**Kick-off: enclosed desktop CNC mini mill with automatic tool change**

We sell training machines through specialist dealers. Their customers, schools and training workshops, want a small milling machine that stands in a classroom and cuts wax, plastics and soft metals behind a closed door. We plan 300 a year.

**Work**
- Travels of at least 200 mm across, 100 mm front to back and 130 mm vertically; rapids of 2,000 mm/min.
- 5,000 rpm at the cutter, 100 N sideways on its tip, 5 kg on the table.
- Two tools, exchanged under program control. Dealers stock size 10 steep-taper holders (7:24, 15.875 mm at the gauge line) with ER11 collets, so we use those.

**Place**
- At most 700 mm wide, 750 mm deep and 900 mm high, door shut, without plugs and hoses.
- At most 100 kg; four people lift it on to a bench.
- Single-phase 230 V, rated 1,000 W. Compressed air at 6 bar comes in an 8 mm tube.
- Chips must stay off the drives and out of the electrics.

**Use and safety**
- It runs from a classroom computer over USB. Students beside it must be able to read three axis positions of five digits each.
- Electrical equipment to EN 60204-1, with an emergency stop. When the door is opened, the cutter must stand within 1 s and the axes must keep their position.
- A dealer's technician must be able to take out the electrics from the front with hand tools, without moving the machine.

**Cost**
Works cost of EUR 5,000 at most, for a list price near EUR 11,000.

We have sheet-metal work, welding, machining and an assembly hall. Regular suppliers offer castings, extrusions, moulded and printed plastics, grinding, heat treatment, coatings, circuit boards and catalogue parts.

## Design

**What loads the machine**

The hard case is 100 N sideways at the tip of a long cutter, about 65 mm below the spindle's gauge line. The 5 kg blank matters less. A tool change adds a larger force, but it stays inside the head. Chips are dry, so shields and wipers will do.

**Which axis carries which**

The usual small mill has a cross table under a fixed column. Stacking the slides would raise the table by about 86 mm, the height from deck to saddle. That still fits under 900 mm, but the lower drive then carries a complete second slide with its motor.

I put both slides on one flat deck instead, as a T. The table travels front to back on the front beam, the column travels across on the rear beam, and the head climbs the column. Each slide can be built and run on the bench. The price is a moving column with its cables.

Travels are 230, 120 and 158 mm. With 150 mm in height, the table would stop a 65 mm cutter after 122.6 mm, 7.4 mm short of the brief. The last 8 mm raise the column and the roof too, since the spindle motor passes only 6 mm below it. The door's hinges rise with the roof and stay 14 mm above the release cylinder. The spindle stands 226 mm in front of the rear beam's middle, so the side load twists the column saddle with 100 N x 0.226 m = 22.6 N m. Its blocks are 106 mm apart along the rails, which gives 213 N at each end, shared by two blocks rated 2.84 kN each. The head's own blocks are only 54 mm apart, with the tip 145 mm below their middle, so this twist alone gives 100 x 145 / 54 = 269 N at each end.

**Beams that are light and cheap at 300 a year**

Iron castings would be stiff and well damped, but iron weighs 2.7 times as much as aluminium for the same volume, and two beam lengths need two patterns. One hollow 6063-T6 profile, 148 mm wide, serves both beams, cut to 396 and 244 mm. That is 192 m a year from one die, and the cost aim settles it.

An extruded face is not a rail seat. The profile carries 0.6 mm of stock on underside, ledges and lips, and these are milled. The first rail is pressed against a lip by eccentric screws. The second has 0.5 mm of room and is set parallel by the saddle. The column is a second profile, also with milled rail seats, but without the eccentric screws.

The deck is a 5.9 mm steel plate, ground on top. Its dowel holes for both slides are made in one jig, which squares X to Y.

**Thrust at each axis**

Ball screws of 12 x 4 mm turn at 500 rpm for 2,000 mm/min. I count half a stepper's holding torque and 90% efficiency:
- X and Z, 1.2 N m motors: 0.6 x 2 pi x 0.9 / 0.004 = 848 N, taken as 840 N.
- Y, 0.42 N m motor: 297 N, taken as 290 N.

X and Y need 100 N for the cut, plus friction and acceleration. Z also lifts a head of about 7 kg, another 70 N. Servos would cost more for thrust we don't need. A ball screw lets the head sink when the power goes, so the Z motor has a 1 N m brake; the head's weight needs only 70 x 0.004 / 2 pi = 0.04 N m.

Each screw is held in a pair of angular contact bearings at the motor end and floats at the other. The ball nut has 0.5 mm of play in its block and is tightened where the screw holds it, so the screw does not fight the rails.

**Gripping and releasing a tool**

The holder is drawn up by a bar and 80 disc springs with about 690 N. With friction of 0.1 and a mean taper radius of 6.6 mm, the taper passes 690 x 0.1 x 6.6 / (0.144 + 0.099) = 1.9 N m. The motor peaks at 1.1 N m through a 1:1 belt, so no drive keys are needed.

Eighty discs share the 3 mm release stroke, so the force rises only to about 810 N. Air is in the room, which makes a cylinder simpler than a motorised nut. At 6 bar a 40 mm piston gives 754 N and fails; a 50 mm one gives 1,178 N. It stands 2 mm clear while the spindle turns.

The 400 W brushless motor gives 0.76 N m at 5,000 rpm. It stands behind the spindle, because on top it would be in the cylinder's way. The shaft is 16MnCr5, case hardened at the taper and the balls' track, with journals, taper and track ground in one holding.

**Two tools without another motor**

A carousel needs its own drive and room. Two sprung stations on the table's carrier need neither, since the axes do the moving. At the top of Z, a 65 mm tool passes 32 mm above a stored one. The rack takes up the table's rear left corner and some low working room.

**Keeping chips out**

Crowned covers lie over both horizontal screws, and the saddles reach round their edges. Steel guards telescope below the head; at the top of Z the lower two overlap by just 4 mm. Air leaves through the gap at the spindle nose. Supplies, drivers and boards lie under the deck. Leads pass it through sealed fittings, except the door switch's, whose hole the switch itself covers.

The cabinet is 2 mm steel, laser-cut, bent and powder coated; this volume would not carry press tools. The polycarbonate door hinges at the top and is held up by two 150 N gas struts, so it needs no floor space beside the bench.

**Stopping**

The emergency stop removes power from all drives and drops the Z brake, whatever the processor does. The door does less: it breaks the step signals, so the axes stop under power, and it lays a resistor across the spindle driver. I estimate 0.3 s to standstill, and left out a door lock for that reason. That was wrong: a hand reaching in at 1.6 m/s covers 480 mm in 0.3 s, and the cutter turns some 190 mm behind the door. The door must get a lock that holds it shut until cutter and axes stand. Its place at the sill, a signal that the axes stand as well as the cutter, and a way to open the door without power have to be worked out. The model below still lacks this lock, and the longer reach in X and the full motor hoods named in the check against the brief; all three hold up its release.

**Electrics that come out at the front**

Supplies, drivers, relays and the USB motion board stand on an aluminium drawer. Every lead from outside it ends in a plug in its front half. Remove the front panel, unplug, take out two screws, pull it 20 mm forward off its rear keepers, lift it 8 mm, and it slides out. Screws from behind would mean moving the machine, so the mains inlet and the fan stand inside the rear sheet, on pressed-in nuts. A long screwdriver reaches their screws through the emptied plinth. Four conduits and a loop of loose air tubes serve the column and head, with slack for travel.

The readout is fifteen digits of chip LEDs behind slots in a steel mirror. A fixed point before the last two digits of each row shows that it reads in millimetres.

**Order of building**

Plinth and drawer come first, then the two finished slides on the deck, bolted from below. Table and rack follow, then column, head, walls, roof and door. The leads are plugged in last through the front opening, and the panel closes it. Rubber plugs in the way covers give access for greasing the screws and for the coupling screws.

**Check against the brief**

- Travels: met as axis travel, 230 x 120 x 158 mm. In height it is also met down to the table, where a 65 mm cutter has 58 + 72.6 = 130.6 mm. Across, close to the table, it is missed. With a 65 mm cutter down there and a tool in the rack, the spindle's axis must stay about 40 mm to the right of that tool, which leaves some 183 mm across; shorter cutters lose more. The X slide must reach at least 200 - 183 = 17 mm further right, and how much more shorter cutters need has to be worked out.
- Rapids and 5,000 rpm: met by the drives' ratings; to be tested.
- 100 N at the cutter: met for thrust and rail blocks. Deflection at the tip is to be tested.
- 5 kg on the table: met. Even at the table's left end, 50 N adds under 100 N to a pair of blocks.
- Two tools, stocked holders: met, with two stations and a 7:24 taper of 15.875 mm at the gauge line; repeatability to be tested.
- Size: met, 608 x 647 x 789 mm over screw heads, USB socket, stop button, air inlet and lamp.
- Mass: I budgeted 75 kg, and the pieces add up to about 86 kg by estimate. Under 100 kg either way; to be weighed.
- 230 V, 1,000 W: met for steady load, (13 A x 48 V + 50 W) / 0.9 = 750 W. At the spindle's 15 A peak it briefly passes 1,000 W, with (18 A x 48 V + 50 W) / 0.9 = 1,016 W. The driver's peak must be limited to 14 A, which gives 962 W; to be measured.
- Air at 6 bar, 8 mm tube: met. The inlet takes that tube, and 810 N on the 50 mm piston needs 4.1 bar.
- Chips: missed at two motors. The Y motor stands bare in front of its beam, and the X motor's eave covers only 28 of its 56 mm; both need full hoods. The other shields are to be tested.
- USB and readout: met, with five digits an axis, up to 230.00 mm. They are 24 mm high, legible from 4.8 m at the usual 1/200 of the distance.
- EN 60204-1, and cutter standing within 1 s: to be tested. Safety at the door is missed: without a lock it rests on that time, and even 0.3 s is too long.
- Axes keep position with the door open: met at standstill, as they stay powered. Not shown when the door is opened during a rapid move, since the steps then break off at full speed and the motor can run on. The door's lock must prevent that; to be tested.
- Electrics out from the front: met for the drawer, the control panel, the mains inlet and the fan. Missed for the air valves, which are fixed at the rear; whether a long screwdriver reaches them through the open door has to be tried. If it doesn't, they must move to a side wall.
- Works cost: not costed, so the EUR 5,000 limit stays open until the parts list is priced, which must be done before release. The shared beam profile, bent-sheet cabinet, steppers and motorless rack serve it.

Other weak spots: there are no encoders, so a lost step goes unnoticed until the next homing. Z reaches low enough for short cutters and the rack, so only the controller's tool lengths keep a long cutter off the table. The controller must therefore home after every emergency stop, and refuse a tool without a stored length.

design.py (build123d, millimetres) builds the pieces and their assembly, and ends with product, the parts list, where each made piece names the folder of its shop programs. Its other words: bodies: what moves as one, the first standing still; joins: how the copies of a body hold; joints: a tree, each at 0 in the pose drawn; stops: copies that meet at the end of a range; loops: pins that close a linkage; couples: gears, screws, belts and cables; followers: pushed along until they touch; springs: their two ends; cables: drawn only; order: each copy with the way it comes from, and how far; show: about six seconds of the product at work; bends: pressed aside as the other moves; carries: the load of its use; yearly: how many are made in a year; spec: the ratings, loads, sizes and flows of such a product; drives: what moves each axis; tools: tool points with their payload; unit: two parts of one bought reducer or screw. Part 1 of 5:

FILE: design.py
"""Enclosed desktop CNC mill: a column that travels in X, a table in Y, a head in Z, and a tool changer."""

import math
from contextlib import contextmanager

from build123d import *


# ---------------------------------------------------------------- sizes
PITCH = {3: 0.5, 4: 0.7, 5: 0.8, 6: 1.0, 10: 1.5}  # ISO metric coarse
CLEAR = {3: 3.4, 4: 4.5, 5: 5.5, 6: 6.6}  # ISO 273 medium
COUNTERBORE = {3: 6.2, 4: 7.8, 5: 9.5, 6: 11}
G18, G18_PITCH = 9.73, 0.907  # ISO 228 G1/8
DOWEL, DOWEL_L, DOWEL_TIGHT, DOWEL_FREE = 4, 10, 3.98, 4.03  # ISO 2338 pins: pressed in one part, free in the other
DOWEL_IN, DOWEL_SOCKET, DOWEL_SLOT = 6, 5, 5.5  # how deep a pin is pressed, how deep its blind socket is, and the slot for the second pin of a pair
LEAD_IN, CLAMP_GAP = 0.5, 0.4  # a bearing cap stands off its housing, so that it clamps the outer rings
SHEET, THIN = 2, 1.5  # each is bent on a radius of its thickness
EDGE_BREAK = 0.3  # on the cut edges of cabinet, deck and door that a hand meets; they are drawn square

# Cabinet
FOOT_H, FOOT_D = 24, 34
FEET = [(x, y) for x in (-278, 278) for y in (-275, 275)]
PLINTH_X, PLINTH_TOP, PLINTH_LEDGE = 295, 161, 60
FRONT, REAR = -300, 300  # depth
FLOOR = FOOT_H + SHEET
DECK_T, DECK_STOCK = 5.9, 6  # levelled plate, ground flat on top
DECK = PLINTH_TOP + DECK_T
WALL_X, WALL_FLANGE, TOP = 300, 22, 788
WALL_SCREW_X = WALL_X - 13
HINGE_Y, HINGE_Z, ROOF_ANGLE = -100, 734, 14
CREST_Y = HINGE_Y + (TOP - HINGE_Z) / math.tan(math.radians(ROOF_ANGLE))
ROOF = Pos(0, HINGE_Y, HINGE_Z) * Rot(ROOF_ANGLE, 0, 0)  # origin on the hinge pin, y up the slope
ROOF_FLANGE, ROOF_FRONT_FLANGE, SEAM = 20, 24, 3.5
DECK_SCREWS = [(x, y) for x in (-245, 245) for y in (-230, 20, 255)]
WALL_FOOT_Y = (-250, -90, 70, 165, 225)
REAR_FOOT_X = (-245, -80, 80, 245)
CORNER_Z = (305, 438, 571, 704)
ROOF_SIDE_SCREWS = [(-60, 731), (80, 766), (150, 775), (260, 775)]  # y, z
ROOF_REAR_SCREWS = [(x, TOP - 13) for x in (-200, 0, 200)]
SIDE_OPENING = [(-225, 205), (235, 205), (235, 690), (40, 690), (-225, 540)]
SIDE_OPENING_R, PANE_LAP, PANE_T = 40, 16, 3
PANE_SCREWS = [(-233, 260), (-233, 500), (243, 260), (243, 630), (-150, 197), (190, 197), (70, 698), (190, 698)]
LAMP_L, LAMP_W, LAMP_UP, LAMP_SLOT, LAMP_SCREW_X = 416, 30, 200, (380, 20), 200
PANEL_SCREWS = [(142.5 * k, z) for k in range(-2, 3) for z in (32, 154)]
CONTROLS_Z, STOP_X, PILOT_X, SWITCH_X = 92, 47, 175, 226
STOP_HOLE, PILOT_HOLE, SWITCH_HOLE, SWITCH_SQUARE = 22.3, 12.2, 10, 36  # IEC 60947-5-1 for the stop button
WINDOW_X, WINDOW_W, WINDOW_H, WINDOW_T = -154, 234, 110, 1
DIGITS = [(-61 + 19.7 * k, 31.5 * row) for row in (1, 0, -1) for k in range(5)]  # from the window's middle
DIGIT_T, DIGIT_SLANT, DIGIT_HALF, SEGMENT_W = 8, 7, (5.8, 11), 2.2
SEGMENTS = {"A": (0, 1), "B": (1, 0.5), "C": (1, -0.5), "D": (0, -1), "E": (-1, -0.5), "F": (-1, 0.5), "G": (0, 0)}
MASK, MASK_X, DIFFUSER_T = (100, 92, 7.4), DIGITS[2][0], 0.5
MASK_PEGS = [(MASK_X - 46, 16), (MASK_X + 46, -16)]
BOARD_T = 1.6
DISPLAY_BOARD, DISPLAY_HOLES = (190, 100), [(x, y) for x in (-88, 88) for y in (-43, 43)]
MOTION_BOARD, MOTION_HOLES = (150, 100), [(x, y) for x in (-70, 0, 70) for y in (-45, 45)]
DISPLAY_SOCKET = (80, 0)
MOTION_SOCKETS = {"head": (-57, 42), "Z home": (-42, 42), "X home": (-29, 42), "Y home": (-16, 42), "24 V": (13, 42), "safety": (30, 42),
                  "light": (44, 42), "fan": (55, 42), "brake": (-67, 32), "valves": (-67, 15), "X": (66, 27), "Y": (66, 9), "Z": (66, -9), "spindle": (66, -27),
                  "USB": (-52, -42), "display": (-18, -42), "door": (15, -42), "pilot": (52, -42)}
USB_AT, USB_HOLE = (-265, 55), 16.2  # y, z on the plinth's left side
FAN_AT, FAN_SQUARE, INLET_AT, INLET_CUT, INLET_SCREWS = (-150, 95), 71.5, (258, 95), (27.5, 32), 40  # x, z at the rear
INLET_L, BOOT = 52, (36, 78)
EARTH_AT, PANEL_EARTH_AT, DECK_EARTH_AT, TOOTHED_T = (200, 255), (-48, 55), (215, -265), 0.9
WALL_EARTHS = {"panel": (-255, 60), "gear": (-255, 92), "deck": (-255, 124)}  # y, z in the plinth's right side
CLINCH = {3: (4.2, 6.3, 1.5), 4: (5.4, 7.9, 2), 5: (6.4, 8.7, 2)}  # self-clinching nuts: hole, body, height
STANDOFF_D = {3: 4.2, 4: 7.1}  # self-clinching standoffs
GEAR_PLATE, GEAR_RISE = (450, 470), 8
GEAR_SCREWS, GEAR_KEEPERS = [(-215, -225), (215, -225)], [(-215, 225), (215, 225)]
GEAR_POSTS = GEAR_SCREWS + GEAR_KEEPERS + [(x, 0) for x in (-215, 0, 215)]
GEAR = FLOOR + GEAR_RISE + SHEET
# The gear in the plinth: middle, and screw pattern
SUPPLY48_AT, SUPPLY48_GRID = (-100, 150), (150, 50)
SUPPLY24_AT, SUPPLY24_GRID = (-145, 20), (74, 62)
DRIVERS_AT, DRIVER_GRID = [(-32 + 44 * k, -145) for k in range(3)], (0, 112)
SPINDLE_DRIVER_AT, SPINDLE_DRIVER_GRID, DRIVER_PLUGS = (100, -145), (0, 137), {"Hall": -54, "motor": -33, "signal": 0, "power": 33}
RESISTOR_AT, RESISTOR_GRID = (50, 0), (39.7, 21.4)
DIN_AT, DIN_GRID, PLUG_H = [(173, -170), (150, 40)], (80, 0), 12
DIN_H, CONTACTOR_RISE = 7.5, 2  # the rail's face and the contactor's back, above the drawer
DIN_CONTACTOR_W = 45  # width along the rail
DIN_CONTACTOR_H = 58  # height across it
DIN_CONTACTOR_D = 73  # depth from the rail's face
DIN_CONTACTOR_NOSE = 34.8  # height of the front
DIN_CONTACTOR_SH = 51.1  # depth of the shoulders
FUSES, FUSE_TERMINAL = {"Stepper fuse": 7.5, "Spindle fuse": 15}, (8.2, 64, 52, 1)  # amps; size, poles
MODULES = {"Terminal block": (24, 48, 46, 4), "Safety relay": (22.5, 84, 96, 4), "Spindle contactor": (45, 58, 66, 5),
           "Contactor": (DIN_CONTACTOR_W, DIN_CONTACTOR_H, DIN_H + DIN_CONTACTOR_D, 4), **dict.fromkeys(FUSES, FUSE_TERMINAL)}  # size, poles
ON_RAILS = {"door": ("Safety relay", 0, -28), "stop": ("Safety relay", 0, -4), "mains": ("Terminal block", 0, 30),
            "spindle": ("Spindle contactor", 1, -24), "drives": ("Contactor", 1, 24),
            "stepper fuse": ("Stepper fuse", 0, -44.5), "spindle fuse": ("Spindle fuse", 0, 12.5)}  # piece, rail, place on it
MOTION_AT, MOTION_RISE = (-130, -160), 10
DECK_CONDUIT, GLAND_HOLE = (-50, 255), 12.2
DECK_GLANDS = {name: (62 + 26 * k, 245) for k, name in enumerate(("Release", "Purge", "X home", "X motor", "Y motor", "Y home", "light"))}
MOTOR_LANE, SIGNAL_LANE, DOOR_LANE, LANE_Y, LANE_Z, DRIP_Z = 45, -125, -260, (195, -90), PLINTH_TOP - 5, 110  # the leads under the deck
VALVES_AT, VALVE_SCREWS = [(30, 501), (30, 459)], 16  # x, z on the rear wall
REGULATOR_AT, REGULATOR_SCREWS, AIR_INLET_AT, AIR_INLET_HOLE = (69, 307), 56, (115, 195), 14.2

# Door
DOOR_X, DOOR_Y, DOOR_BORDER = 295, -318, 30
DOOR_FOOT, DOOR_KNEE_Z, DOOR_KNEE_R, DOOR_BROW_R = (-303, 168.5), 205, 60, 150
DOOR_BROW = (DOOR_Y, HINGE_Z - (HINGE_Y - DOOR_Y) * math.tan(math.radians(ROOF_ANGLE)))
DOOR_SILL, DOOR_GRIP, DOOR_HEAD, DOOR_FLANGE, DOOR_OPEN = 11, 15, 30, 18, 75
INTERLOCK_AT, INTERLOCK_GRID, INTERLOCK_BUSH = (-252, -284), (11, 0), 4.5
HINGE_X, HINGE_L, HINGE_SCREWS, HINGE_DROP = 165, 20, 10, 12
STRUT_X, STUD_RISE, STRUT_BARE, STRUT_SPARE = 252, 16, 44, 4
STRUT_TOP, STRUT_FOOT = (-28, -23), (-265, 474)  # on the door, from the hinge; and y, z on the side wall: near dead centre when shut
RIB_X, RIB_T, RIB_DEPTH, RIB_END, DOOR_BAR = 290, 4, 16, 220, (10, 15)
TAIL_L, TAIL_DROP, DOOR_STOP_DROP, DOOR_STOP_L = 76, 48, 80, 9
STRUT_BLOCK_T, STRUT_BLOCK_SCREWS = RIB_X - STRUT_X - STUD_RISE, [(0, -14), (0, -27)]
STIFFENER_W, STIFFENER_T, STIFFENER_Z = 24, 6, (190, 615)
STRUT_POST_D, STRUT_POST_L = 17, WALL_X - SHEET - STIFFENER_T - STRUT_X - STUD_RISE
DOOR_STOP = ((DOOR_STOP_DROP * math.cos(math.radians(DOOR_OPEN)) - TAIL_DROP - STRUT_POST_D / 2) / math.sin(math.radians(DOOR_OPEN)), -DOOR_STOP_DROP)
STRUT_LINE = (ROOF * Pos(0, *STRUT_TOP)).position - Vector(0, *STRUT_FOOT)
STRUT_SHUT = STRUT_LINE.length
STRUT_STROKE = ((ROOF * Rot(-DOOR_OPEN, 0, 0) * Pos(0, *STRUT_TOP)).position - Vector(0, *STRUT_FOOT)).length - STRUT_SHUT

# Slides. In a slide's own frame x runs across, y up from the beam's underside, and z along from the motor's end.
BEAM_HALF, BEAM_WALL, BEAM_FLOOR, LEDGE, LEDGE_T = 74, 3, 4, 52, 5
TROUGH, SHOULDER, SHOULDER_X, LIP = 34, 32, 48.5, 2.5  # the lip is low enough to pass under the blocks
BEAM_PORTS = [(x, y) for x in (-40.5, 40.5) for y in (8, 27.5)]
BEAM_PINS, PIN_STEP = [(-32.5, 5), (32.5, 5)], (28, 9)  # they hold the screw's bearing plates in line with the rails
SEAT_STOCK, LIP_RELIEF, NUT_ACCESS = 0.6, 0.5, 10.5  # extruded on the faces that are milled; the second rail's room to align itself
CLAMP_D, CLAMP_PITCH = 5.5, 40
SERVICE_HOLE, SERVICE_AT = 25, (17, 85)  # in the way covers, over the coupling and over the screw
RAIL_X, RAIL_W, RAIL_H, RAIL_PITCH, RAIL_GRIP = 59.5, 12, 8, 25, 3.5  # miniature rail, size 12; its blocks pass 1 inside the home switch
BLOCK_H, BLOCK_W, BLOCK_L, BLOCK_GRID, BLOCK_INSET, BLOCK_GRIP = 13, 27, 34.7, (20, 15), 20, 3
SADDLE = LEDGE + BLOCK_H
SADDLE_T, SADDLE_WEB, GUTTER_X, POST_X, POST_W, POST_TOP = 10, 7, 65, 79.5, 10, 86.5
COVER_HALF, COVER_EDGE, COVER_CROWN, COVER_LIP, COVER_T = 73, 79, 84, 73.5, 2.5
COVER_PORTS = [(-20, 79.5), (20, 79.5)]
PLATE_T, BUFFER_L, BUFFER_AT, OIL_WAY_Z = 10, 10, (29, 68), 5
X_TRAVEL, Y_TRAVEL, Z_DOWN, Z_UP = 230, 120, 100, 58
X_SADDLE_L, Y_SADDLE_L, Z_SADDLE_L, Z_SADDLE_T = 146, 104, 94, 12
X_BEAM_L, Y_BEAM_L = X_SADDLE_L + X_TRAVEL + 2 * BUFFER_L, Y_SADDLE_L + Y_TRAVEL + 2 * BUFFER_L
X_RAIL_L, Y_RAIL_L, Z_RAIL_L = 394, 242, 270
SCREW_LOW, SCREW_HIGH = 38, 53  # the screw's height: X and Z, and Y
LEAD, NUT_D, NUT_CIRCLE, NUT_BORE = 4, 24, 32, 24.5  # ball screw 12 x 4
NUT_BLOCK, NUT_NEAR, NUT_FAR, NUT_AHEAD, NUT_GRID = (46, 30), 16, 27, 32, (37, 16)
NUT_SCREWS = [(NUT_CIRCLE / 2 * math.cos(math.radians(a)), NUT_CIRCLE / 2 * math.sin(math.radians(a))) for a in (45, 135, 225, 315)]
HOUSING, HOUSING_L, HOUSING_EAR, SPIGOT, BEARING_D, BEARING_W = (40, 30), 54, 26, 26, 22, 6  # 71900 pair
EAR_T, CAP_T, CAP_GRID = 7, 3, (30, 20)
COUPLING_AT, COUPLING_L, COUPLING_SCREWS = 2, 28, (5, 23)
NEMA23_SQUARE, NEMA23_PILOT, NEMA17_SQUARE, NEMA17_PILOT = 47.14, 38.1, 31, 22
Y_PLATE_W, Y_PLATE_H, Y_PLATE_R, Y_BROW_T, Y_NECK = 92, 74, 20, 4, 37
EAVE, EAVE_SCREWS = (56, 9, 28), [(-10, 73.5), (10, 73.5)]
SENSOR_Y, SENSOR_SCREWS, SENSOR_T, SENSOR_END = 42, 9, 6, 18
TABLE_X, Y_BEAM_FRONT, X_BEAM_Y = 32, -239, 101
COLUMN_X, X_SADDLE_X = -31, -15
Y_SADDLE_Y = Y_BEAM_FRONT + Y_BEAM_L / 2
BRIDGE, BRIDGE_T, BRIDGE_SCREWS = DECK + POST_TOP, 12, 70

# Column
COLUMN_HALF, COLUMN_BACK, COLUMN_WALL, COLUMN_TROUGH, Z_RAIL_X = 52, -28, 5, 28, 37
COLUMN_Y, COLUMN_TOP = 94, 610
COLUMN_L = COLUMN_TOP - BRIDGE - BRIDGE_T
COLUMN_PORTS, COLUMN_PINS = [(x, y) for x in (-44, 44) for y in (-20, 22)], [(-46, 2), (46, 2)]
GROOVE_Y, GROOVE_W, GROOVE_DEPTH = 36.5, 2.5, 3
Z_SADDLE_AT = BUFFER_L + Z_UP + Z_SADDLE_L / 2
BUFFER_STROKE, Z_NOTCH = 3, (12, 4.5)  # the saddle's top edge clears the bearing housing's screw while the buffer gives
Z_SENSOR_AT, Z_FLAG_AT, Z_BUFFER_Y, BUFFER_POST_L, BUFFER_POST_SINK = (44, 102), (71, 42), 58, 75, 2
DUCT_Y, DUCT_Z = (68, 174), (271, 712)
DUCT_SCREWS = [(104, z) for z in (290, 430, 570)]
CONDUIT_Y, BIG_HOLE, SMALL_HOLE = 147, 25.4, 20.4
DUCT_PORTS = {"motor": (-1, 348, BIG_HOLE), "feed": (-1, 302, SMALL_HOLE), "air": (1, 308, BIG_HOLE), "Z": (1, 458, SMALL_HOLE)}
DUCT_GROMMET_Z, LEAD_GROMMET_Z = 400, 508
APRON_T, APRON_TOP, APRON_SCREWS, ARCH_TOP, ARCH_R = 4, 345, 90, 284, 72
SADDLE_FACE = COLUMN_Y - SADDLE - Z_SADDLE_T
GUARD_TOP = COLUMN_TOP - Z_SADDLE_AT - Z_SADDLE_L / 2
OUTER_GUARD, INNER_GUARD = (60, 7.5, 356, GUARD_TOP), (57.5, 10, 283, 369)  # half width, front, bottom, top
GUARD_PIN, GUARD_SCREWS = (48, 364), [(-9, 22), (9, 22)]

# Table and rack, from the middle of the Y saddle
CARRIER_L, TABLE_LEFT, TABLE_RIGHT, TABLE_T = 224, -162, 100, 12
TABLE_FRONT, TABLE_BACK, NOTCH = -68, 52, (-120, -35)
SLOTS_Y, SLOT_W, TEE_W, TEE_H, SLOT_DEPTH = (-48, -8, 32), 6, 11, 4.5, 9.5  # DIN 650 widths; a DIN 508 M5 x 6 nut draws up to 1 under the top
TABLE_SCREWS, TABLE_DOWELS = [(x, y) for x in (-60, 60) for y in (-28, 12)], [(-40, -28), (40, 12)]
RACK_AT, RACK_W, RACK_L, RACK_T, STATION_PITCH = (-156, 15), 62, 94, 5, 44
ARM_Z, ARM_T, ARM_PAD, ARM_SCREWS = 238, 9, (46, 65), [(55, -30), (55, 0), (55, 30)]
GUIDES, GUIDE_D, GUIDE_L = [(x, y) for x in (-21, 21) for y in (-35, 35)], 6, 25
BUSH_D, BUSH_L, BUSH_TIGHT = 10, 20, 0.03  # s7 in H7
NEST_R, PIN_D, PIN_L, PIN_TAIL = 17.5, 6, 53, 10
PINS = [(NEST_R * math.sin(math.radians(a)), s * (STATION_PITCH / 2 + NEST_R * math.cos(math.radians(a)))) for s in (-1, 1) for a in (0, 120, 240)]
SLEEVE_D, SLEEVE_L, SLEEVE_LEAD = 15, 21, 0.8
KNOB_R, KNOB_Z, KNOB_NECK, KNOB_TIP = 4.4, 6.8, 3.6, (1.5, 0.6, 12)  # a pin's ball head, from its underside; the tip's two radii and its height
RING_ID, RING_CORD, RING_Z, RING_GROOVE = 6, 2, 3.2, (6.1, 2.2)  # O-ring 6 x 2, and its groove's diameter and width
SKIRT_D, SKIRT_L = 8.2, 22
RACK_TOP = ARM_Z + ARM_T + GUIDE_L
PIN_SPRING, RACK_SPRING = (12, 1.3, PIN_L - SLEEVE_L), (20, 1.8, GUIDE_L - RACK_T)  # outside, wire, fitted length

# Head, from the spindle's gauge line
SPINDLE_Y, GAUGE_Z = -125, 415
GAUGE_D, TAPER, HOLDER_FLANGE = 15.875, 7 / 24, 11  # steep taper, size 10
HEAD_HALF, NOSE_Z, HEAD_Z, HEAD_TOP, HEAD_ARM_Z = 33, 2, 25, 107, 33
HEAD_BACK = SADDLE_FACE - SPINDLE_Y
HEAD_FLANGE_HALF, HEAD_FLANGE_T, HEAD_WALL, HEAD_POCKET = 50, 10, 6, 56
HEAD_SCREWS, HEAD_DOWELS = [(x, z) for x in (-41, 41) for z in (41, 51, 81, 91)], [(-41, 70), (41, 70)]
NOSE_NOTCH, NOSE_STEP, NOSE_SQUARE, NOSE_PORT_Z, ORIFICE = 22, 16, 55, 10, 1.2
SPINDLE_BORE, SPINDLE_BEARING_W, LOWER_BEARING, UPPER_BEARING = 42, 12, 27, 89  # two 7004 and a 6004
SPACER_L = UPPER_BEARING - LOWER_BEARING - 2 * SPINDLE_BEARING_W
INNER_SPACER, OUTER_SPACER = (26, 20.1), (41.9, 36)  # outside, inside
SHAFT_NOSE, JOURNAL, PULLEY_SEAT, THREAD_END, UNDERCUT_R = 26, 20, 18, 113, 0.5
JOURNAL_SEAT = JOURNAL + 0.01  # k5
GRIP_BORE, RELEASE_D, RELEASE_Z, STEM_BORE, STACK_BORE, STACK_Z = 10.4, 12.8, (28.6, 31.4), 7.5, 14.5, 58
RAMP_TOP = RELEASE_Z[1] + (RELEASE_D - GRIP_BORE) / 2
DISCS, DISC, DISC_FREE, STACK_L = 80, (14, 7.2, 0.8), 1.1, 72.6  # DIN 2093 A 14
SHAFT_L = STACK_Z + round(DISCS * DISC_FREE)  # its bore guides all the discs before they are compressed
GRIP_Z, BALLS, BALL_Z, BALL_D, SOCKET_D, SOCKET_END, SOCKET_MOUTH = (29.5, 51), 5, 33.5, 3, 6.7, 43, 8
GRIP_D, BALL_HOLE, BALL_HOLE_L, STUD_FLANK = GRIP_BORE - 0.1, BALL_D + 0.1, 2, 30
BALL_HOLE_POINT = BALL_HOLE / 2 / math.tan(math.radians(59))
STEM_D, STEM_THREAD, STEM_RELIEF, STEM_ENDS = 7, 5, (3.8, 1.5), (7.5, 18)
STEM_Z = (GRIP_Z[1], STACK_Z + STACK_L)  # the drawbar's shoulders, against which the gripper and the cap are tightened
STEM_CAP_D, STEM_CAP_L, STEM_CAP_THREAD, STEM_CAP_FLATS, STEM_KEY = 14.4, 25.5, 10, 12, (2.5, 3)
DRAW_STROKE, EJECT, PISTON_GAP, EMPTY_RISE, SHIM_T = 3, 0.5, 2, 1, 0.5
GRIP_DEPTH = GRIP_Z[1] + EMPTY_RISE  # without a tool the gripper stops on this shoulder, and the cap stays 1 under the push bolt
PULLEY_TEETH, BELT_PITCH, BELT_CENTRES, BELT_Z = 36, 3, 84, THREAD_END + 13.85  # HTD 276-3M
PILLAR_SQUARE, PILLAR_L, CYLINDER_PLATE, CYLINDER_L, CYLINDER_PORTS, CYLINDER_BOSS = 50, 60, (95, 70, 6), 48, (12, 39), 39
HOOD_HALF, HOOD_FRONT, HOOD_BACK, HOOD_H, HOOD_GRID = 54, -40, 122, 74, (84, 44)
HOOD_TOP = HEAD_TOP + PILLAR_L
MOTOR_W, MOTOR_L, MOTOR_SQUARE, MOTOR_PILOT, MOTOR_GLAND = 70, 114, 58, 40, 41
STOOL_H, STOOL_T, STOOL_L, STOOL_GAP, STOOL_GRID = 38, 8, 102, 43, (56, 86)
BOX, BOX_AT, BOX_SCREWS, BOX_GROMMET, BUTTON_THREAD = (31, 50, 40), 58, [(20, -15), (20, 15)], 8.5, 16
ELBOW_RISE, ELBOW_REACH, GLAND_L, GLAND_BEND, CLIP_REACH, REGULATOR_OUT, DRIVER_H = 26, 22, 22, 24, 10, 28, 76

UP, DOWN, LEFT, RIGHT, FORE, AFT = (0, 0, 1), (0, 0, -1), (-1, 0, 0), (1, 0, 0), (0, -1, 0), (0, 1, 0)
ON, UNDER = (Align.CENTER, Align.CENTER, Align.MIN), (Align.CENTER, Align.CENTER, Align.MAX)
CUT = Mode.SUBTRACT
SIDES = (-1, 1)


# ---------------------------------------------------------------- features
def grid(dx, dy, at=(0, 0)):
    """The corners of a rectangle, or the ends of a line."""
    return sorted({(at[0] + i * dx / 2, at[1] + j * dy / 2) for i in SIDES for j in SIDES})


def on_x(x, points):
    return [(x, y, z) for y, z in points]


def on_y(y, points):
    return [(x, y, z) for x, z in points]


def on_z(z, points):
    return [(x, y, z) for x, y in points]


def facing(point, out):
    """A place on a face, with z pointing out of it."""
    turn = {UP: (0, 0, 0), DOWN: (180, 0, 0), FORE: (90, 0, 0), AFT: (-90, 0, 0), RIGHT: (0, 90, 0), LEFT: (0, -90, 0)}
    return Location(point, turn[out])


def block(xs, ys, zs, mode=Mode.ADD):
    with Locations((sum(xs) / 2, sum(ys) / 2, sum(zs) / 2)):
        Box(abs(xs[1] - xs[0]), abs(ys[1] - ys[0]), abs(zs[1] - zs[0]), mode=mode)


def span(width, middle=0):
    return middle - width / 2, middle + width / 2


def boss(points, out, d, height):
    with Locations(*[facing(p, out) for p in points]):
        Cylinder(d / 2, height, align=ON)


def drill(points, out, d, depth):
    with Locations(*[facing(p, out) for p in points]):
        Cylinder(d / 2, depth, align=UNDER, mode=CUT)


def tap(points, out, size, depth):
    """Blind tapped holes; the core hole runs two pitches further."""
    drill(points, out, size - PITCH[size], depth + 2 * PITCH[size])
    drill(points, out, size, depth)


def ream(points, out, d, depth):
    """Blind reamed holes; the drill runs further."""
    drill(points, out, round(d - 0.2, 1), depth + 1)
    drill(points, out, d, depth)


def dowel_sockets(pair, out):
    """A hole for the first pin and a slot along x for the second, so that their pitch needn't match."""
    ream(pair[:1], out, DOWEL_FREE, DOWEL_SOCKET)
    extrude(slots(Plane(facing(pair[1], out)), DOWEL_SLOT, DOWEL_FREE, 0, [(0, 0)]), -DOWEL_SOCKET, mode=CUT)


def counterbore(points, out, size, sink, depth):
    drill(points, out, CLEAR[size], depth)
    drill(points, out, COUNTERBORE[size], sink)


def seat(points, out, d, depth, lead=LEAD_IN):
    """Holes with a 45 degree mouth."""
    drill(points, out, d, depth)
    with Locations(*[facing(p, out) for p in points]):
        Cone(d / 2, d / 2 + lead, lead, align=UNDER, mode=CUT)


def countersink(points, out, size, depth):
    seat(points, out, CLEAR[size], depth, (2.24 * size - CLEAR[size]) / 2)  # ISO 10642 head


def half_section(*points):
    """The (r, z) outline of a turned piece."""
    with BuildSketch(Plane.XZ) as section:
        Polygon(*points, align=None)
    return section.sketch


def rounded(plane, w, h, r, *middles):
    with BuildSketch(plane) as outline:
        with Locations(*(middles or [(0, 0)])):
            RectangleRounded(w, h, r)
    return outline.sketch


def slots(plane, length, width, angle, middles):
    with BuildSketch(plane) as outline:
        with Locations(*middles):
            SlotOverall(length, width, rotation=angle)
    return outline.sketch


def hexagon(flats, z=0):
    with BuildSketch(Plane.XY.offset(z)) as outline:
        RegularPolygon(flats / 2, 6, major_radius=False)
    return outline.sketch


def shifted(points, by):
    """A polyline moved to its left."""
    corners = [Vector(p) for p in points]
    lefts = [Vector(0, 0, 1).cross(b - a).normalized() for a, b in zip(corners, corners[1:])]
    return [p + (m + n) * (by / (1 + m.dot(n))) for p, m, n in zip(corners, lefts[:1] + lefts, lefts + lefts[-1:])]


def folded(plane, points, t, radii=None):
    """The section of a sheet whose outside runs anticlockwise through the points; radii are the bends' outer ones."""
    outside, inside = shifted(points, 0), shifted(points, t)
    with BuildSketch(plane) as section:
        Polygon(*outside, *inside[::-1], align=None)
        for k, r in enumerate(radii or [2 * t] * (len(points) - 2), 1):
            fillet(section.vertices().sort_by_distance(inside[k])[0], r - t)
            fillet(section.vertices().sort_by_distance(outside[k])[0], r)
    return section.sketch


def across(y):
    """The xz plane at y; it extrudes toward the front."""
    return Plane.XZ.offset(-y)


def on_roof(y, z):
    spot = (ROOF * Pos(0, y, z)).position
    return spot.Y, spot.Z


def rail_holes(length, middle):
    count = int((length - 10) // RAIL_PITCH) + 1
    return [middle + RAIL_PITCH * (k - (count - 1) / 2) for k in range(count)]


def beam_screws(length):
    """They come from under the deck into clinch nuts, which are pressed in through holes between the rail's screws."""
    reach = RAIL_PITCH * int((length / 2 - 15) // RAIL_PITCH)
    return [(s * RAIL_X, length / 2 + z) for s in SIDES for z in (-reach, 0, reach)]


def beam_dowels(length):
    return grid(0, length - 60, (0, length / 2))


def rail_clamps(length):
    count = round(length / CLAMP_PITCH)
    return [(RAIL_X + (RAIL_W + CLAMP_D) / 2, length / 2 + CLAMP_PITCH * (k - (count - 1) / 2)) for k in range(count)]


def block_spots(length, rail_x):
    return grid(2 * rail_x, length - 2 * BLOCK_INSET)


def block_screws(length, rail_x):
    return [p for spot in block_spots(length, rail_x) for p in grid(*BLOCK_GRID, spot)]


X_SLIDE = Plane((X_BEAM_L / 2, X_BEAM_Y, DECK), FORE, LEFT).location
Y_SLIDE = Plane((TABLE_X, Y_BEAM_FRONT, DECK), LEFT, AFT).location
Z_SLIDE = Plane((COLUMN_X, COLUMN_Y, COLUMN_TOP), RIGHT, DOWN).location
TABLE = Pos(TABLE_X, Y_SADDLE_Y, 0)
RACK = TABLE * Pos(*RACK_AT)
COLUMN = Pos(COLUMN_X, 0, 0)
HEAD = Pos(COLUMN_X, SPINDLE_Y, GAUGE_Z)
HERE = Location()


def at(frame, *point):
    return tuple(round(v, 3) for v in (frame * Pos(*point)).position)


def toward(frame, way):
    return tuple(round(v, 6) for v in (frame * Pos(*way)).position - frame.position)


def under_beams(pattern, down=0):
    return [at(frame, x, -down, z) for frame, length in ((X_SLIDE, X_BEAM_L), (Y_SLIDE, Y_BEAM_L)) for x, z in pattern(length)]


WALL_FEET = [(s * WALL_SCREW_X, y) for s in SIDES for y in WALL_FOOT_Y]
REAR_FEET = [(x, REAR - 13) for x in REAR_FOOT_X]


# ---------------------------------------------------------------- cabinet
def make_plinth():
    front, relief = FRONT + SHEET, 2.5 * SHEET
    ledge, wall = PLINTH_X - PLINTH_LEDGE, (FOOT_H + relief, PLINTH_TOP - relief)
    with BuildPart() as plinth:
        extrude(folded(across(REAR - relief), [(-ledge, PLINTH_TOP), (-PLINTH_X, PLINTH_TOP), (-PLINTH_X, FOOT_H), (PLINTH_X, FOOT_H),
                                               (PLINTH_X, PLINTH_TOP), (ledge, PLINTH_TOP)], SHEET), REAR - front - 2 * relief)
        extrude(folded(Plane.YZ, [(front, PLINTH_TOP), (front, FOOT_H), (REAR, FOOT_H), (REAR, PLINTH_TOP)], SHEET), PLINTH_X - relief, both=True)
        for s in SIDES:  # the sides run on to close the corners
            block((s * PLINTH_X, s * (PLINTH_X - SHEET)), (front, REAR), wall)
        extrude(rounded(across(front), 556, 108, 5, (0, CONTROLS_Z)), -SHEET, mode=CUT)
        extrude(rounded(across(REAR), INLET_CUT[0] + 2.5, INLET_CUT[1], 1, INLET_AT), SHEET, mode=CUT)  # IEC 60320 C14, with room for the plug's body
        for k in range(-4, 5):  # fan grille
            extrude(slots(across(REAR), round(2 * math.sqrt(37**2 - (8 * k) ** 2)), 5, 90, [(FAN_AT[0] + 8 * k, FAN_AT[1])]), SHEET, mode=CUT)
        extrude(slots(Plane.YZ.offset(PLINTH_X), 70, 5, 90, [(-170 + 12 * k, CONTROLS_Z) for k in range(12)]), -SHEET, mode=CUT)  # air inlet
        drill(on_y(REAR, grid(FAN_SQUARE, FAN_SQUARE, FAN_AT)), AFT, CLINCH[4][0], SHEET)
        drill(on_y(REAR, grid(INLET_SCREWS, 0, INLET_AT)), AFT, CLINCH[3][0], SHEET)
        drill(on_y(front, PANEL_SCREWS), FORE, CLINCH[3][0], SHEET)
        drill(on_x(-PLINTH_X, [USB_AT]), LEFT, USB_HOLE, SHEET)
        drill(on_z(FLOOR, FEET) + on_z(PLINTH_TOP, DECK_SCREWS), UP, CLINCH[5][0], SHEET)
        drill(on_z(FLOOR, GEAR_POSTS), UP, STANDOFF_D[4], SHEET)
        drill(on_z(FLOOR, [EARTH_AT]), UP, 4, SHEET)
        drill(on_x(PLINTH_X, WALL_EARTHS.values()), RIGHT, 4, SHEET)
        drill(on_z(PLINTH_TOP, [INTERLOCK_AT]), UP, 12, SHEET)
    return plinth.part


def make_front_panel():
    """It lies on its back; y is the height above the floor."""
    with BuildPart() as panel:
        extrude(rounded(Plane.XY, 2 * PLINTH_X, PLINTH_TOP - FOOT_H - 1, 2, (0, (PLINTH_TOP + FOOT_H) / 2)), SHEET)
        extrude(rounded(Plane.XY, MASK[0] + 2, MASK[1] + 2, 1, (WINDOW_X + MASK_X, CONTROLS_Z)), SHEET, mode=CUT)
        for x, d in ((STOP_X, STOP_HOLE), (PILOT_X, PILOT_HOLE), (SWITCH_X, SWITCH_HOLE)):
            drill([(x, CONTROLS_Z, SHEET)], UP, d, SHEET)
        drill(on_z(SHEET, grid(SWITCH_SQUARE, SWITCH_SQUARE, (SWITCH_X, CONTROLS_Z))), UP, CLEAR[4], SHEET)
        drill(on_z(SHEET, PANEL_SCREWS), UP, CLEAR[3], SHEET)
        drill(on_z(SHEET, [(WINDOW_X + x, CONTROLS_Z + y) for x, y in DISPLAY_HOLES]), UP, STANDOFF_D[3], SHEET)
        drill(on_z(SHEET, [PANEL_EARTH_AT]), UP, 4, SHEET)
    return panel.part


def segment(name):
    """The middle and the angle of one bar of a slanted digit."""
    x, y = (share * half for share, half in zip(SEGMENTS[name], DIGIT_HALF))
    return x + y * math.tan(math.radians(DIGIT_SLANT)), y, 90 - DIGIT_SLANT if x else 0


def figures():
    with BuildSketch() as bars:
        for x, y, angle in map(segment, SEGMENTS):
            with Locations(*[(x + dx, y + dy) for dx, dy in DIGITS]):
                SlotCenterToCenter(6 if angle else 6.4, SEGMENT_W, rotation=angle)
        with Locations(*[(x + 8.7, y - DIGIT_HALF[1]) for x, y in DIGITS[2::5]]):  # a fixed decimal point in each row
            Circle(SEGMENT_W / 2)
    return bars.sketch


def make_readout_window():
    with BuildPart() as window:  # a mirror sheet through which the segments shine
        extrude(rounded(Plane.XY, WINDOW_W, WINDOW_H, 4), WINDOW_T)
        extrude(figures(), WINDOW_T, mode=CUT)
    return window.part


def make_light_mask():
    with BuildPart() as mask:  # a well for each of the display board's LEDs
        extrude(rounded(Plane.XY, *MASK[:2], 3, (MASK_X, 0)), MASK[2])
        extrude(figures(), MASK[2], mode=CUT)
        boss(on_z(0, MASK_PEGS), DOWN, 3, BOARD_T)
    return mask.part


def make_diffuser():
    with BuildPart() as film:
        extrude(rounded(Plane.XY, *MASK[:2], 3, (MASK_X, 0)), DIFFUSER_T)
    return film.part


def circuit_board(size, holes):
    with BuildPart() as board:
        Box(*size, BOARD_T, align=ON)
        drill(on_z(BOARD_T, holes), UP, 3.2, BOARD_T)
    return board.part


def make_display_board():
    return circuit_board(DISPLAY_BOARD, DISPLAY_HOLES + MASK_PEGS)


def make_motion_board():
    return circuit_board(MOTION_BOARD, MOTION_HOLES)


DRIVER_SCREWS = [p for spot in DRIVERS_AT for p in grid(*DRIVER_GRID, spot)] + grid(*SPINDLE_DRIVER_GRID, SPINDLE_DRIVER_AT)
RAIL_SCREWS = [p for spot in DIN_AT for p in grid(*DIN_GRID, spot)]
RESISTOR_SCREWS = grid(*RESISTOR_GRID, RESISTOR_AT)[::3]
MOTION_POSTS = [(MOTION_AT[0] + x, MOTION_AT[1] + y) for x, y in MOTION_HOLES]


def make_gear_plate():
    """A drawer: its rear edge slides under two keepers, and it comes out through the front. Every lead from outside is plugged in along its front."""
    with BuildPart() as plate:
        extrude(rounded(Plane.XY, *GEAR_PLATE, 5), -SHEET)
        extrude(slots(Plane.XY, 30, 6.5, 90, [(x, y + 11) for x, y in GEAR_KEEPERS]), -SHEET, mode=CUT)
        drill(on_z(0, GEAR_SCREWS + grid(*SUPPLY48_GRID, SUPPLY48_AT)), UP, CLEAR[4], SHEET)
        drill(on_z(0, grid(*SUPPLY24_GRID, SUPPLY24_AT)), UP, CLEAR[3], SHEET)
        drill(on_z(0, DRIVER_SCREWS + RAIL_SCREWS), UP, CLINCH[4][0], SHEET)
        drill(on_z(0, RESISTOR_SCREWS), UP, CLINCH[3][0], SHEET)
        drill(on_z(0, MOTION_POSTS), UP, STANDOFF_D[3], SHEET)
    return plate.part


def make_deck():
    with BuildPart() as deck:
        extrude(rounded(Plane.XY.offset(DECK), 2 * PLINTH_X, REAR - FRONT, 2), -DECK_T)
        drill(on_z(DECK, DECK_SCREWS), UP, CLEAR[5], DECK_T)
        drill(on_z(DECK, DECK_GLANDS.values()), UP, GLAND_HOLE, DECK_T)
        drill(on_z(DECK, [DECK_CONDUIT]), UP, SMALL_HOLE, DECK_T)
        drill(on_z(DECK, WALL_FEET + REAR_FEET + [DECK_EARTH_AT]), UP, 4, DECK_T)
        drill(on_z(DECK, grid(*INTERLOCK_GRID, INTERLOCK_AT)), UP, 3, DECK_T)
        drill(on_z(DECK, [INTERLOCK_AT]), UP, INTERLOCK_BUSH, DECK_T)  # for the door switch's lead
        drill(under_beams(beam_screws), UP, CLEAR[5], DECK_T)
        drill(under_beams(beam_dowels), UP, DOWEL_TIGHT, DECK_T)
    return deck.part


def make_right_wall():
    inner, back, relief = WALL_X - SHEET, REAR - SHEET, 2.5 * SHEET
    with BuildPart() as wall:
        with BuildSketch(Plane.YZ.offset(inner)) as side:
            Polygon((DOOR_FOOT[0], DECK + 2 * SHEET), (back - 2 * SHEET, DECK + 2 * SHEET), (back - 2 * SHEET, TOP), (CREST_Y, TOP), DOOR_BROW,
                    (DOOR_Y, DOOR_KNEE_Z), align=None)
            fillet(side.vertices().sort_by_distance(DOOR_BROW)[0], DOOR_BROW_R)
            fillet(side.vertices().sort_by_distance((DOOR_Y, DOOR_KNEE_Z))[0], DOOR_KNEE_R)
        extrude(amount=SHEET)
        extrude(side_opening(Plane.YZ.offset(inner), 0), SHEET, mode=CUT)
        extrude(folded(across(back - relief), [(WALL_X - WALL_FLANGE, DECK), (WALL_X, DECK), (WALL_X, DECK + 10)], SHEET), back - relief - FRONT - 8)
        extrude(folded(Plane.XY.offset(DECK + relief), [(WALL_X, back - 10), (WALL_X, back), (WALL_X - WALL_FLANGE, back)], SHEET), TOP - DECK - 2 * relief)
        drill([(WALL_SCREW_X, y, DECK) for y in WALL_FOOT_Y], DOWN, CLEAR[4], SHEET)
        drill([(WALL_SCREW_X, back, z) for z in CORNER_Z], AFT, CLEAR[4], SHEET)
        drill(on_x(WALL_X, ROOF_SIDE_SCREWS), RIGHT, CLEAR[4], SHEET)
        drill(on_x(WALL_X, [STRUT_FOOT, on_roof(*DOOR_STOP)]), RIGHT, CLEAR[6], SHEET)
        drill(on_x(WALL_X, PANE_SCREWS), RIGHT, CLEAR[4], SHEET)
    return wall.part


def make_left_wall():
    return mirror(make_right_wall(), Plane.YZ)


def side_opening(plane, lap):
    with BuildSketch(plane) as opening:
        Polygon(*SIDE_OPENING, align=None)
        fillet(opening.vertices(), SIDE_OPENING_R)
        if lap:
            offset(amount=lap)
    return opening.sketch


def make_side_pane():
    with BuildPart() as pane:
        extrude(side_opening(Plane.YZ, PANE_LAP), PANE_T)
        drill(on_x(0, PANE_SCREWS), LEFT, 4.8, PANE_T)
    return pane.part


VALVE_HOLES = [p for spot in VALVES_AT for p in grid(VALVE_SCREWS, 0, spot)]
REGULATOR_HOLES = grid(REGULATOR_SCREWS, 0, (REGULATOR_AT[0], REGULATOR_AT[1] + 22))
CORNER_SCREWS = [(s * WALL_SCREW_X, z) for s in SIDES for z in CORNER_Z]


def make_rear_wall():
    with BuildPart() as wall:
        block(span(2 * (WALL_X - SHEET)), (REAR - SHEET, REAR), (DECK + 2.5 * SHEET, TOP))
        extrude(folded(Plane.YZ, [(REAR - WALL_FLANGE, DECK), (REAR, DECK), (REAR, DECK + 10)], SHEET), WALL_X - WALL_FLANGE - 1, both=True)
        drill(on_z(DECK, REAR_FEET), DOWN, CLEAR[4], SHEET)
        drill(on_y(REAR, ROOF_REAR_SCREWS), AFT, CLEAR[4], SHEET)
        drill(on_y(REAR, CORNER_SCREWS + REGULATOR_HOLES), AFT, CLINCH[4][0], SHEET)
        drill(on_y(REAR, VALVE_HOLES), AFT, CLINCH[3][0], SHEET)
        drill(on_y(REAR, [AIR_INLET_AT]), AFT, AIR_INLET_HOLE, SHEET)
    return wall.part


HINGE_HOLES = [p for s in SIDES for p in grid(HINGE_SCREWS, 0, (s * HINGE_X, -HINGE_DROP))]


def make_roof():
    half, back = WALL_X - SHEET, REAR - SHEET
    skirt = [(half, -ROOF_FLANGE), (half, 0), (-half, 0), (-half, -ROOF_FLANGE)]
    slope = math.hypot(CREST_Y - HINGE_Y, TOP - HINGE_Z)
    with BuildPart() as roof:
        extrude(folded(Plane.YZ, [(back - 5, TOP), (CREST_Y, TOP), on_roof(SEAM, 0), on_roof(SEAM, -ROOF_FRONT_FLANGE)], SHEET), half - 3 * SHEET, both=True)
        extrude(folded(Plane.YZ, [(back, TOP - ROOF_FLANGE), (back, TOP), (back - 10, TOP)], SHEET), WALL_X - WALL_FLANGE - 1, both=True)
        extrude(folded(Plane(Pos(0, 0, TOP) * across(back - 7).location), skirt, SHEET), back - CREST_Y - 19)
        extrude(folded(Plane(ROOF * across(slope - 12).location), skirt, SHEET), slope - 22)
        extrude(rounded(Plane(ROOF), *LAMP_SLOT, 2, (0, LAMP_UP)), -SHEET, mode=CUT)
        with Locations(ROOF):
            drill(on_z(0, grid(2 * LAMP_SCREW_X, 0, (0, LAMP_UP))), UP, CLEAR[3], SHEET)
            drill(on_y(SEAM, HINGE_HOLES), FORE, CLEAR[3], SHEET)
        drill(on_x(half, ROOF_SIDE_SCREWS), RIGHT, CLINCH[4][0], SHEET)
        drill(on_x(-half, ROOF_SIDE_SCREWS), LEFT, CLINCH[4][0], SHEET)
        drill(on_y(back, ROOF_REAR_SCREWS), AFT, CLINCH[4][0], SHEET)
    return roof.part


def make_door_frame():
    path = [on_roof(-SEAM, -DOOR_FLANGE), on_roof(-SEAM, 0), DOOR_BROW, (DOOR_Y, DOOR_KNEE_Z), DOOR_FOOT]
    with BuildPart() as frame:
        extrude(folded(Plane.YZ, path, THIN, [2 * THIN, DOOR_BROW_R, DOOR_KNEE_R]), DOOR_X, both=True)
        extrude(folded(Plane.YZ, shifted([on_roof(-DOOR_HEAD, 0), *path[2:4], up_the_door(-1)], -1), THIN + 2, [DOOR_BROW_R + 1, DOOR_KNEE_R + 1]),
                DOOR_X - DOOR_BORDER, both=True, mode=CUT)
        with Locations(ROOF):
            drill(on_y(-SEAM, HINGE_HOLES), AFT, CLEAR[3], THIN)
    return frame.part


DOOR_TOE = Pos(0, *DOOR_FOOT) * Rot(math.degrees(math.atan2(DOOR_FOOT[0] - DOOR_Y, DOOR_KNEE_Z - DOOR_FOOT[1])), 0, 0)  # z up the door, y inward


def up_the_door(distance):
    spot = (DOOR_TOE * Pos(0, 0, distance)).position
    return spot.Y, spot.Z


def make_door_sill():
    half = DOOR_X - DOOR_BORDER
    with BuildPart() as sill:  # welded between the frame's legs once they are rolled
        # its top edge is folded forward, and the fingers lift the door under it
        extrude(folded(Plane.YZ, [(THIN, 0), (THIN, DOOR_SILL), (-DOOR_GRIP, DOOR_SILL)], THIN), half, both=True)
        fillet(sill.edges().filter_by(Axis.Z).group_by(Axis.Y)[0], 6)
    return sill.part


def make_door_pane():
    path = shifted([on_roof(10 - DOOR_HEAD, 0), DOOR_BROW, (DOOR_Y, DOOR_KNEE_Z), DOOR_FOOT], THIN)
    with BuildPart() as pane:
        extrude(folded(Plane.YZ, path, PANE_T, [DOOR_BROW_R - THIN, DOOR_KNEE_R - THIN]), RIB_X - 0.5, both=True)
    return pane.part


def make_hinge_plate():
    with BuildPart() as plate:
        extrude(rounded(Plane.XY, HINGE_L, 11, 2), THIN)
        drill(on_z(0, grid(HINGE_SCREWS, 0)), DOWN, CLEAR[3], THIN)
    return plate.part


def make_door_rib():
    """It stiffens the frame's leg. Its tail swings under the roof and stops the open door."""
    flange, neck, root = -SEAM - THIN, -ROOF_FRONT_FLANGE - 2, -100
    edge = shifted([on_roof(root + 10, 0), DOOR_BROW, (DOOR_Y, RIB_END)], THIN)
    tail = [on_roof(*p) for p in ((root / 2, -TAIL_DROP), (TAIL_L, -TAIL_DROP), (TAIL_L, neck), (flange, neck))]
    with BuildPart() as rib:
        with BuildSketch(Plane.YZ) as head:
            Polygon(*tail, *[on_roof(*p) for p in ((flange, -THIN - 2), (flange - 2, -THIN), (root, -THIN), (root, -THIN - RIB_DEPTH))], align=None)
            fillet([head.vertices().sort_by_distance(p)[0] for p in tail], 4)
        extrude(amount=RIB_T)
        extrude(folded(Plane.YZ, edge, RIB_DEPTH, [DOOR_BROW_R - THIN]), RIB_T, dir=RIGHT)
        drill(on_x(0, [on_roof(STRUT_TOP[0] + y, STRUT_TOP[1]) for _, y in STRUT_BLOCK_SCREWS]), LEFT, 4, RIB_T)
    return rib.part


def make_door_bar():
    flange = -SEAM - THIN
    with BuildPart() as bar:  # it carries the ribs' loads to the hinges
        block(span(2 * RIB_X), (flange - DOOR_BAR[0], flange), (-DOOR_FLANGE, DOOR_BAR[1] - DOOR_FLANGE))
        drill(on_y(flange, HINGE_HOLES), AFT, CLEAR[3], DOOR_BAR[0])
    return bar.part


def make_strut_block():
    with BuildPart() as bracket:
        extrude(rounded(Plane.XY, 16, 43, 2, (0, -12.5)), -STRUT_BLOCK_T)
        tap([(0, 0, 0)], UP, 6, 11)
        counterbore(on_z(0, STRUT_BLOCK_SCREWS), UP, 4, 6, STRUT_BLOCK_T)
    return bracket.part

def make_wall_stiffener():
    low, high = STIFFENER_Z
    with BuildPart() as strip:  # it spreads the gas spring's moment over the wall
        extrude(rounded(Plane.YZ, STIFFENER_W, high - low, 3, (STRUT_FOOT[0], (low + high) / 2)), STIFFENER_T)
        drill(on_x(0, [STRUT_FOOT]), LEFT, CLEAR[6], STIFFENER_T)
    return strip.part


def wall_post(length):
    with BuildPart() as post:
        Cylinder(STRUT_POST_D / 2, length, align=ON)
        chamfer(post.edges().filter_by(GeomType.CIRCLE), LEAD_IN)
        drill([(0, 0, 0)], DOWN, 6, length)
    return post.part


def make_strut_post():
    return wall_post(STRUT_POST_L)


def make_door_stop():
    return wall_post(DOOR_STOP_L)


# ---------------------------------------------------------------- slides
def beam_section():
    """As extruded, with stock on the underside, the ledges and the lips."""
    lip, ledge, (step_x, step_y) = RAIL_X - RAIL_W / 2 + SEAT_STOCK, LEDGE + SEAT_STOCK, PIN_STEP
    with BuildSketch() as chamber:
        Polygon((TROUGH + BEAM_WALL, BEAM_FLOOR), (BEAM_HALF - BEAM_WALL, BEAM_FLOOR), (BEAM_HALF - BEAM_WALL, LEDGE - LEDGE_T),
                (SHOULDER_X + BEAM_WALL, LEDGE - LEDGE_T), (SHOULDER_X + BEAM_WALL, SHOULDER - BEAM_WALL), (TROUGH + BEAM_WALL, SHOULDER - BEAM_WALL), align=None)
        with Locations(*BEAM_PORTS[2:]):
            Rectangle(8, 8.5, mode=CUT)
        fillet(chamber.vertices(), 1.5)
    trough = [(SHOULDER_X, SHOULDER), (TROUGH, SHOULDER), (TROUGH, step_y), PIN_STEP, (step_x, BEAM_FLOOR)]
    with BuildSketch() as section:
        Polygon((0, -SEAT_STOCK), (BEAM_HALF, -SEAT_STOCK), (BEAM_HALF, ledge), (lip, ledge), (lip, LEDGE + LIP), (SHOULDER_X, LEDGE + LIP), *trough, (0, BEAM_FLOOR), align=None)
        fillet([section.vertices().sort_by_distance(p)[0] for p in trough], 2)
        add(chamber.sketch, mode=CUT)
        mirror(about=Plane.YZ)
    return section.sketch


def seat_corners(rail_x):
    """The first rail lies against its lip; the second is set parallel to it by the saddle."""
    return [(rail_x - RAIL_W / 2, LEDGE, 0), (RAIL_W / 2 + LIP_RELIEF - rail_x, LEDGE, 0)]


def rail_seats(rail_x, length):
    for x, y, _ in seat_corners(rail_x):
        block((x, math.copysign(BEAM_HALF, x)), (y, y + LIP), (0, length), CUT)


def beam(length, rail):
    section, (pin, second_pin) = beam_section(), beam_dowels(length)
    with BuildPart() as bed:
        extrude(section, length, dir=UP)
        block(span(2 * BEAM_HALF), (-SEAT_STOCK, 0), (0, length), CUT)
        rail_seats(RAIL_X, length)
        drill([(s * RAIL_X, LEDGE, z) for s in SIDES for z in rail_holes(rail, length / 2)], AFT, 3, LEDGE_T + 1)
        drill(on_y(LEDGE, rail_clamps(length)), AFT, 3, LEDGE_T + 2)
        drill(on_y(LEDGE, beam_screws(length)), AFT, NUT_ACCESS, LEDGE_T + 1)
        drill(on_y(0, beam_screws(length)), FORE, CLINCH[5][0], BEAM_FLOOR)
        drill(on_y(0, [pin]), FORE, DOWEL_FREE, BEAM_FLOOR)
        extrude(slots(Plane.XZ, DOWEL_SLOT, DOWEL_FREE, 90, [second_pin]), -BEAM_FLOOR, mode=CUT)
        drill(on_x(-BEAM_HALF, grid(0, SENSOR_SCREWS, (SENSOR_Y, SENSOR_END))), LEFT, 3, BEAM_WALL)
        for z, out in ((0, DOWN), (length, UP)):
            tap(on_z(z, BEAM_PORTS), out, 4, 12)
            drill(on_z(z, BEAM_PINS), out, DOWEL_TIGHT, DOWEL_IN + 2)
    return bed.part


def make_x_beam():
    return beam(X_BEAM_L, X_RAIL_L)


def make_y_beam():
    return beam(Y_BEAM_L, Y_RAIL_L)


def crown(half, foot, edge, top):
    with BuildSketch() as outline:
        with BuildLine():
            Polyline((-half, edge), (-half, foot), (half, foot), (half, edge))
            ThreePointArc((half, edge), (0, top), (-half, edge))
        make_face()
    return outline.sketch


def cover_section():
    outside = crown(COVER_HALF, COVER_LIP, COVER_EDGE, COVER_CROWN)
    inside = crown(COVER_HALF - COVER_T, 0, COVER_EDGE - COVER_T + 0.3, COVER_CROWN - COVER_T)
    with BuildSketch() as section:
        add(outside)
        add(inside, mode=CUT)
        with Locations(*COVER_PORTS):
            RectangleRounded(6.4, 6.4, 1)
    return section.sketch


def way_cover(length):
    section = cover_section()
    with BuildPart() as cover:
        extrude(section, length, dir=UP)
        tap(on_z(0, COVER_PORTS), DOWN, 3, 9)
        tap(on_z(length, COVER_PORTS), UP, 3, 9)
        drill([(0, COVER_CROWN, z) for z in SERVICE_AT], AFT, SERVICE_HOLE, 2 * COVER_T)
    return cover.part


def make_x_way_cover():
    return way_cover(X_BEAM_L)


def make_y_way_cover():
    return way_cover(Y_BEAM_L)


def end_plate(height):
    """It carries the floating 608 bearing, whose outer ring has 0.5 to slide."""
    with BuildPart() as plate:
        extrude(crown(BEAM_HALF, 0.5, COVER_EDGE, COVER_CROWN), PLATE_T, dir=UP)
        seat([(0, height, 0)], DOWN, BEARING_D, 7.5)
        counterbore(on_z(PLATE_T, BEAM_PORTS), UP, 4, 4, PLATE_T)
        countersink(on_z(PLATE_T, COVER_PORTS), UP, 3, PLATE_T)
        drill(on_z(0, [BUFFER_AT]), DOWN, 4, PLATE_T)
        dowel_sockets(on_z(0, BEAM_PINS), DOWN)
    return plate.part


def make_x_end_plate():
    blank = end_plate(SCREW_LOW)
    with BuildPart() as plate:
        add(blank)
        tap([(0, COVER_CROWN, OIL_WAY_Z)], AFT, 4, 7)
        drill([(0, COVER_CROWN, OIL_WAY_Z)], AFT, 4 - PITCH[4], COVER_CROWN - SCREW_LOW)  # under the screw an oil way leads to the bearing's seat
    return plate.part


def make_y_end_plate():
    return end_plate(SCREW_HIGH)


def nema23_mount(ears):
    """The bore for the bearing housing, and the NEMA 23 face outside it."""
    middle = (0, SCREW_LOW)
    seat(on_z(0, [middle]), UP, SPIGOT, PLATE_T)
    seat(on_z(-PLATE_T, [middle]), DOWN, NEMA23_PILOT + 0.1, 2)
    drill(on_z(-PLATE_T, grid(NEMA23_SQUARE, NEMA23_SQUARE, middle)), DOWN, 4, PLATE_T)
    drill(on_z(0, grid(*ears, middle)), UP, 5, PLATE_T)
    drill(on_z(0, [BUFFER_AT]), UP, 4, PLATE_T)


def make_x_motor_plate():
    with BuildPart() as plate:
        extrude(crown(BEAM_HALF, 0.5, COVER_EDGE, COVER_CROWN), PLATE_T, dir=DOWN)
        nema23_mount((2 * HOUSING_EAR, 0))
        counterbore(on_z(-PLATE_T, BEAM_PORTS), DOWN, 4, 4, PLATE_T)
        countersink(on_z(-PLATE_T, COVER_PORTS), DOWN, 3, PLATE_T)
        drill(on_z(0, EAVE_SCREWS), UP, 3, PLATE_T)
        dowel_sockets(on_z(0, BEAM_PINS), UP)
    return plate.part


def make_y_motor_plate():
    middle = (0, SCREW_HIGH)
    with BuildPart() as plate:
        block(span(Y_PLATE_W), (0.5, Y_PLATE_H), (-PLATE_T, 0))
        fillet(plate.edges().filter_by(Axis.Z).group_by(Axis.Y)[-1], Y_PLATE_R)
        extrude(crown(COVER_HALF, COVER_LIP + 1.5, COVER_EDGE, COVER_CROWN), Y_BROW_T, dir=DOWN)  # the brow closes the way cover's end
        block(span(2 * Y_NECK), (Y_PLATE_H - 8, Y_PLATE_H + 2), (-Y_BROW_T, 0))  # its neck ends short of a sharp wedge
        seat(on_z(-PLATE_T, [middle]), DOWN, NEMA17_PILOT + 0.1, PLATE_T)
        seat(on_z(0, [middle]), UP, SPIGOT, 4)
        counterbore(on_z(0, grid(NEMA17_SQUARE, NEMA17_SQUARE, middle)), UP, 3, 3.5, PLATE_T)
        tap(on_z(0, grid(2 * HOUSING_EAR, 0, middle)), UP, 5, 6.5)
        tap(on_z(0, [BUFFER_AT]), UP, 4, 6.5)
        counterbore(on_z(-PLATE_T, BEAM_PORTS), DOWN, 4, 4, PLATE_T)
        drill(on_z(0, COVER_PORTS), UP, CLEAR[3], Y_BROW_T)
        dowel_sockets(on_z(0, BEAM_PINS), UP)
    return plate.part


def make_z_motor_plate():
    depth = SADDLE + Z_SADDLE_T - COLUMN_BACK
    with BuildPart() as plate:
        extrude(rounded(Plane.XY, 2 * COLUMN_HALF - 1, depth, 3, (0, COLUMN_BACK + depth / 2)), -PLATE_T)
        nema23_mount((0, 2 * HOUSING_EAR))
        counterbore(on_z(-PLATE_T, COLUMN_PORTS), DOWN, 6, 4, PLATE_T)
        dowel_sockets(on_z(0, COLUMN_PINS), UP)
    return plate.part


def make_motor_eave():
    with BuildPart() as eave:  # keeps chips off the X motor's flange
        extrude(rounded(Plane.XY, *EAVE[:2], 1, (0, EAVE_SCREWS[0][1])), -EAVE[2])
        counterbore(on_z(-EAVE[2], EAVE_SCREWS), DOWN, 3, EAVE[2] - 10, EAVE[2])
    return eave.part
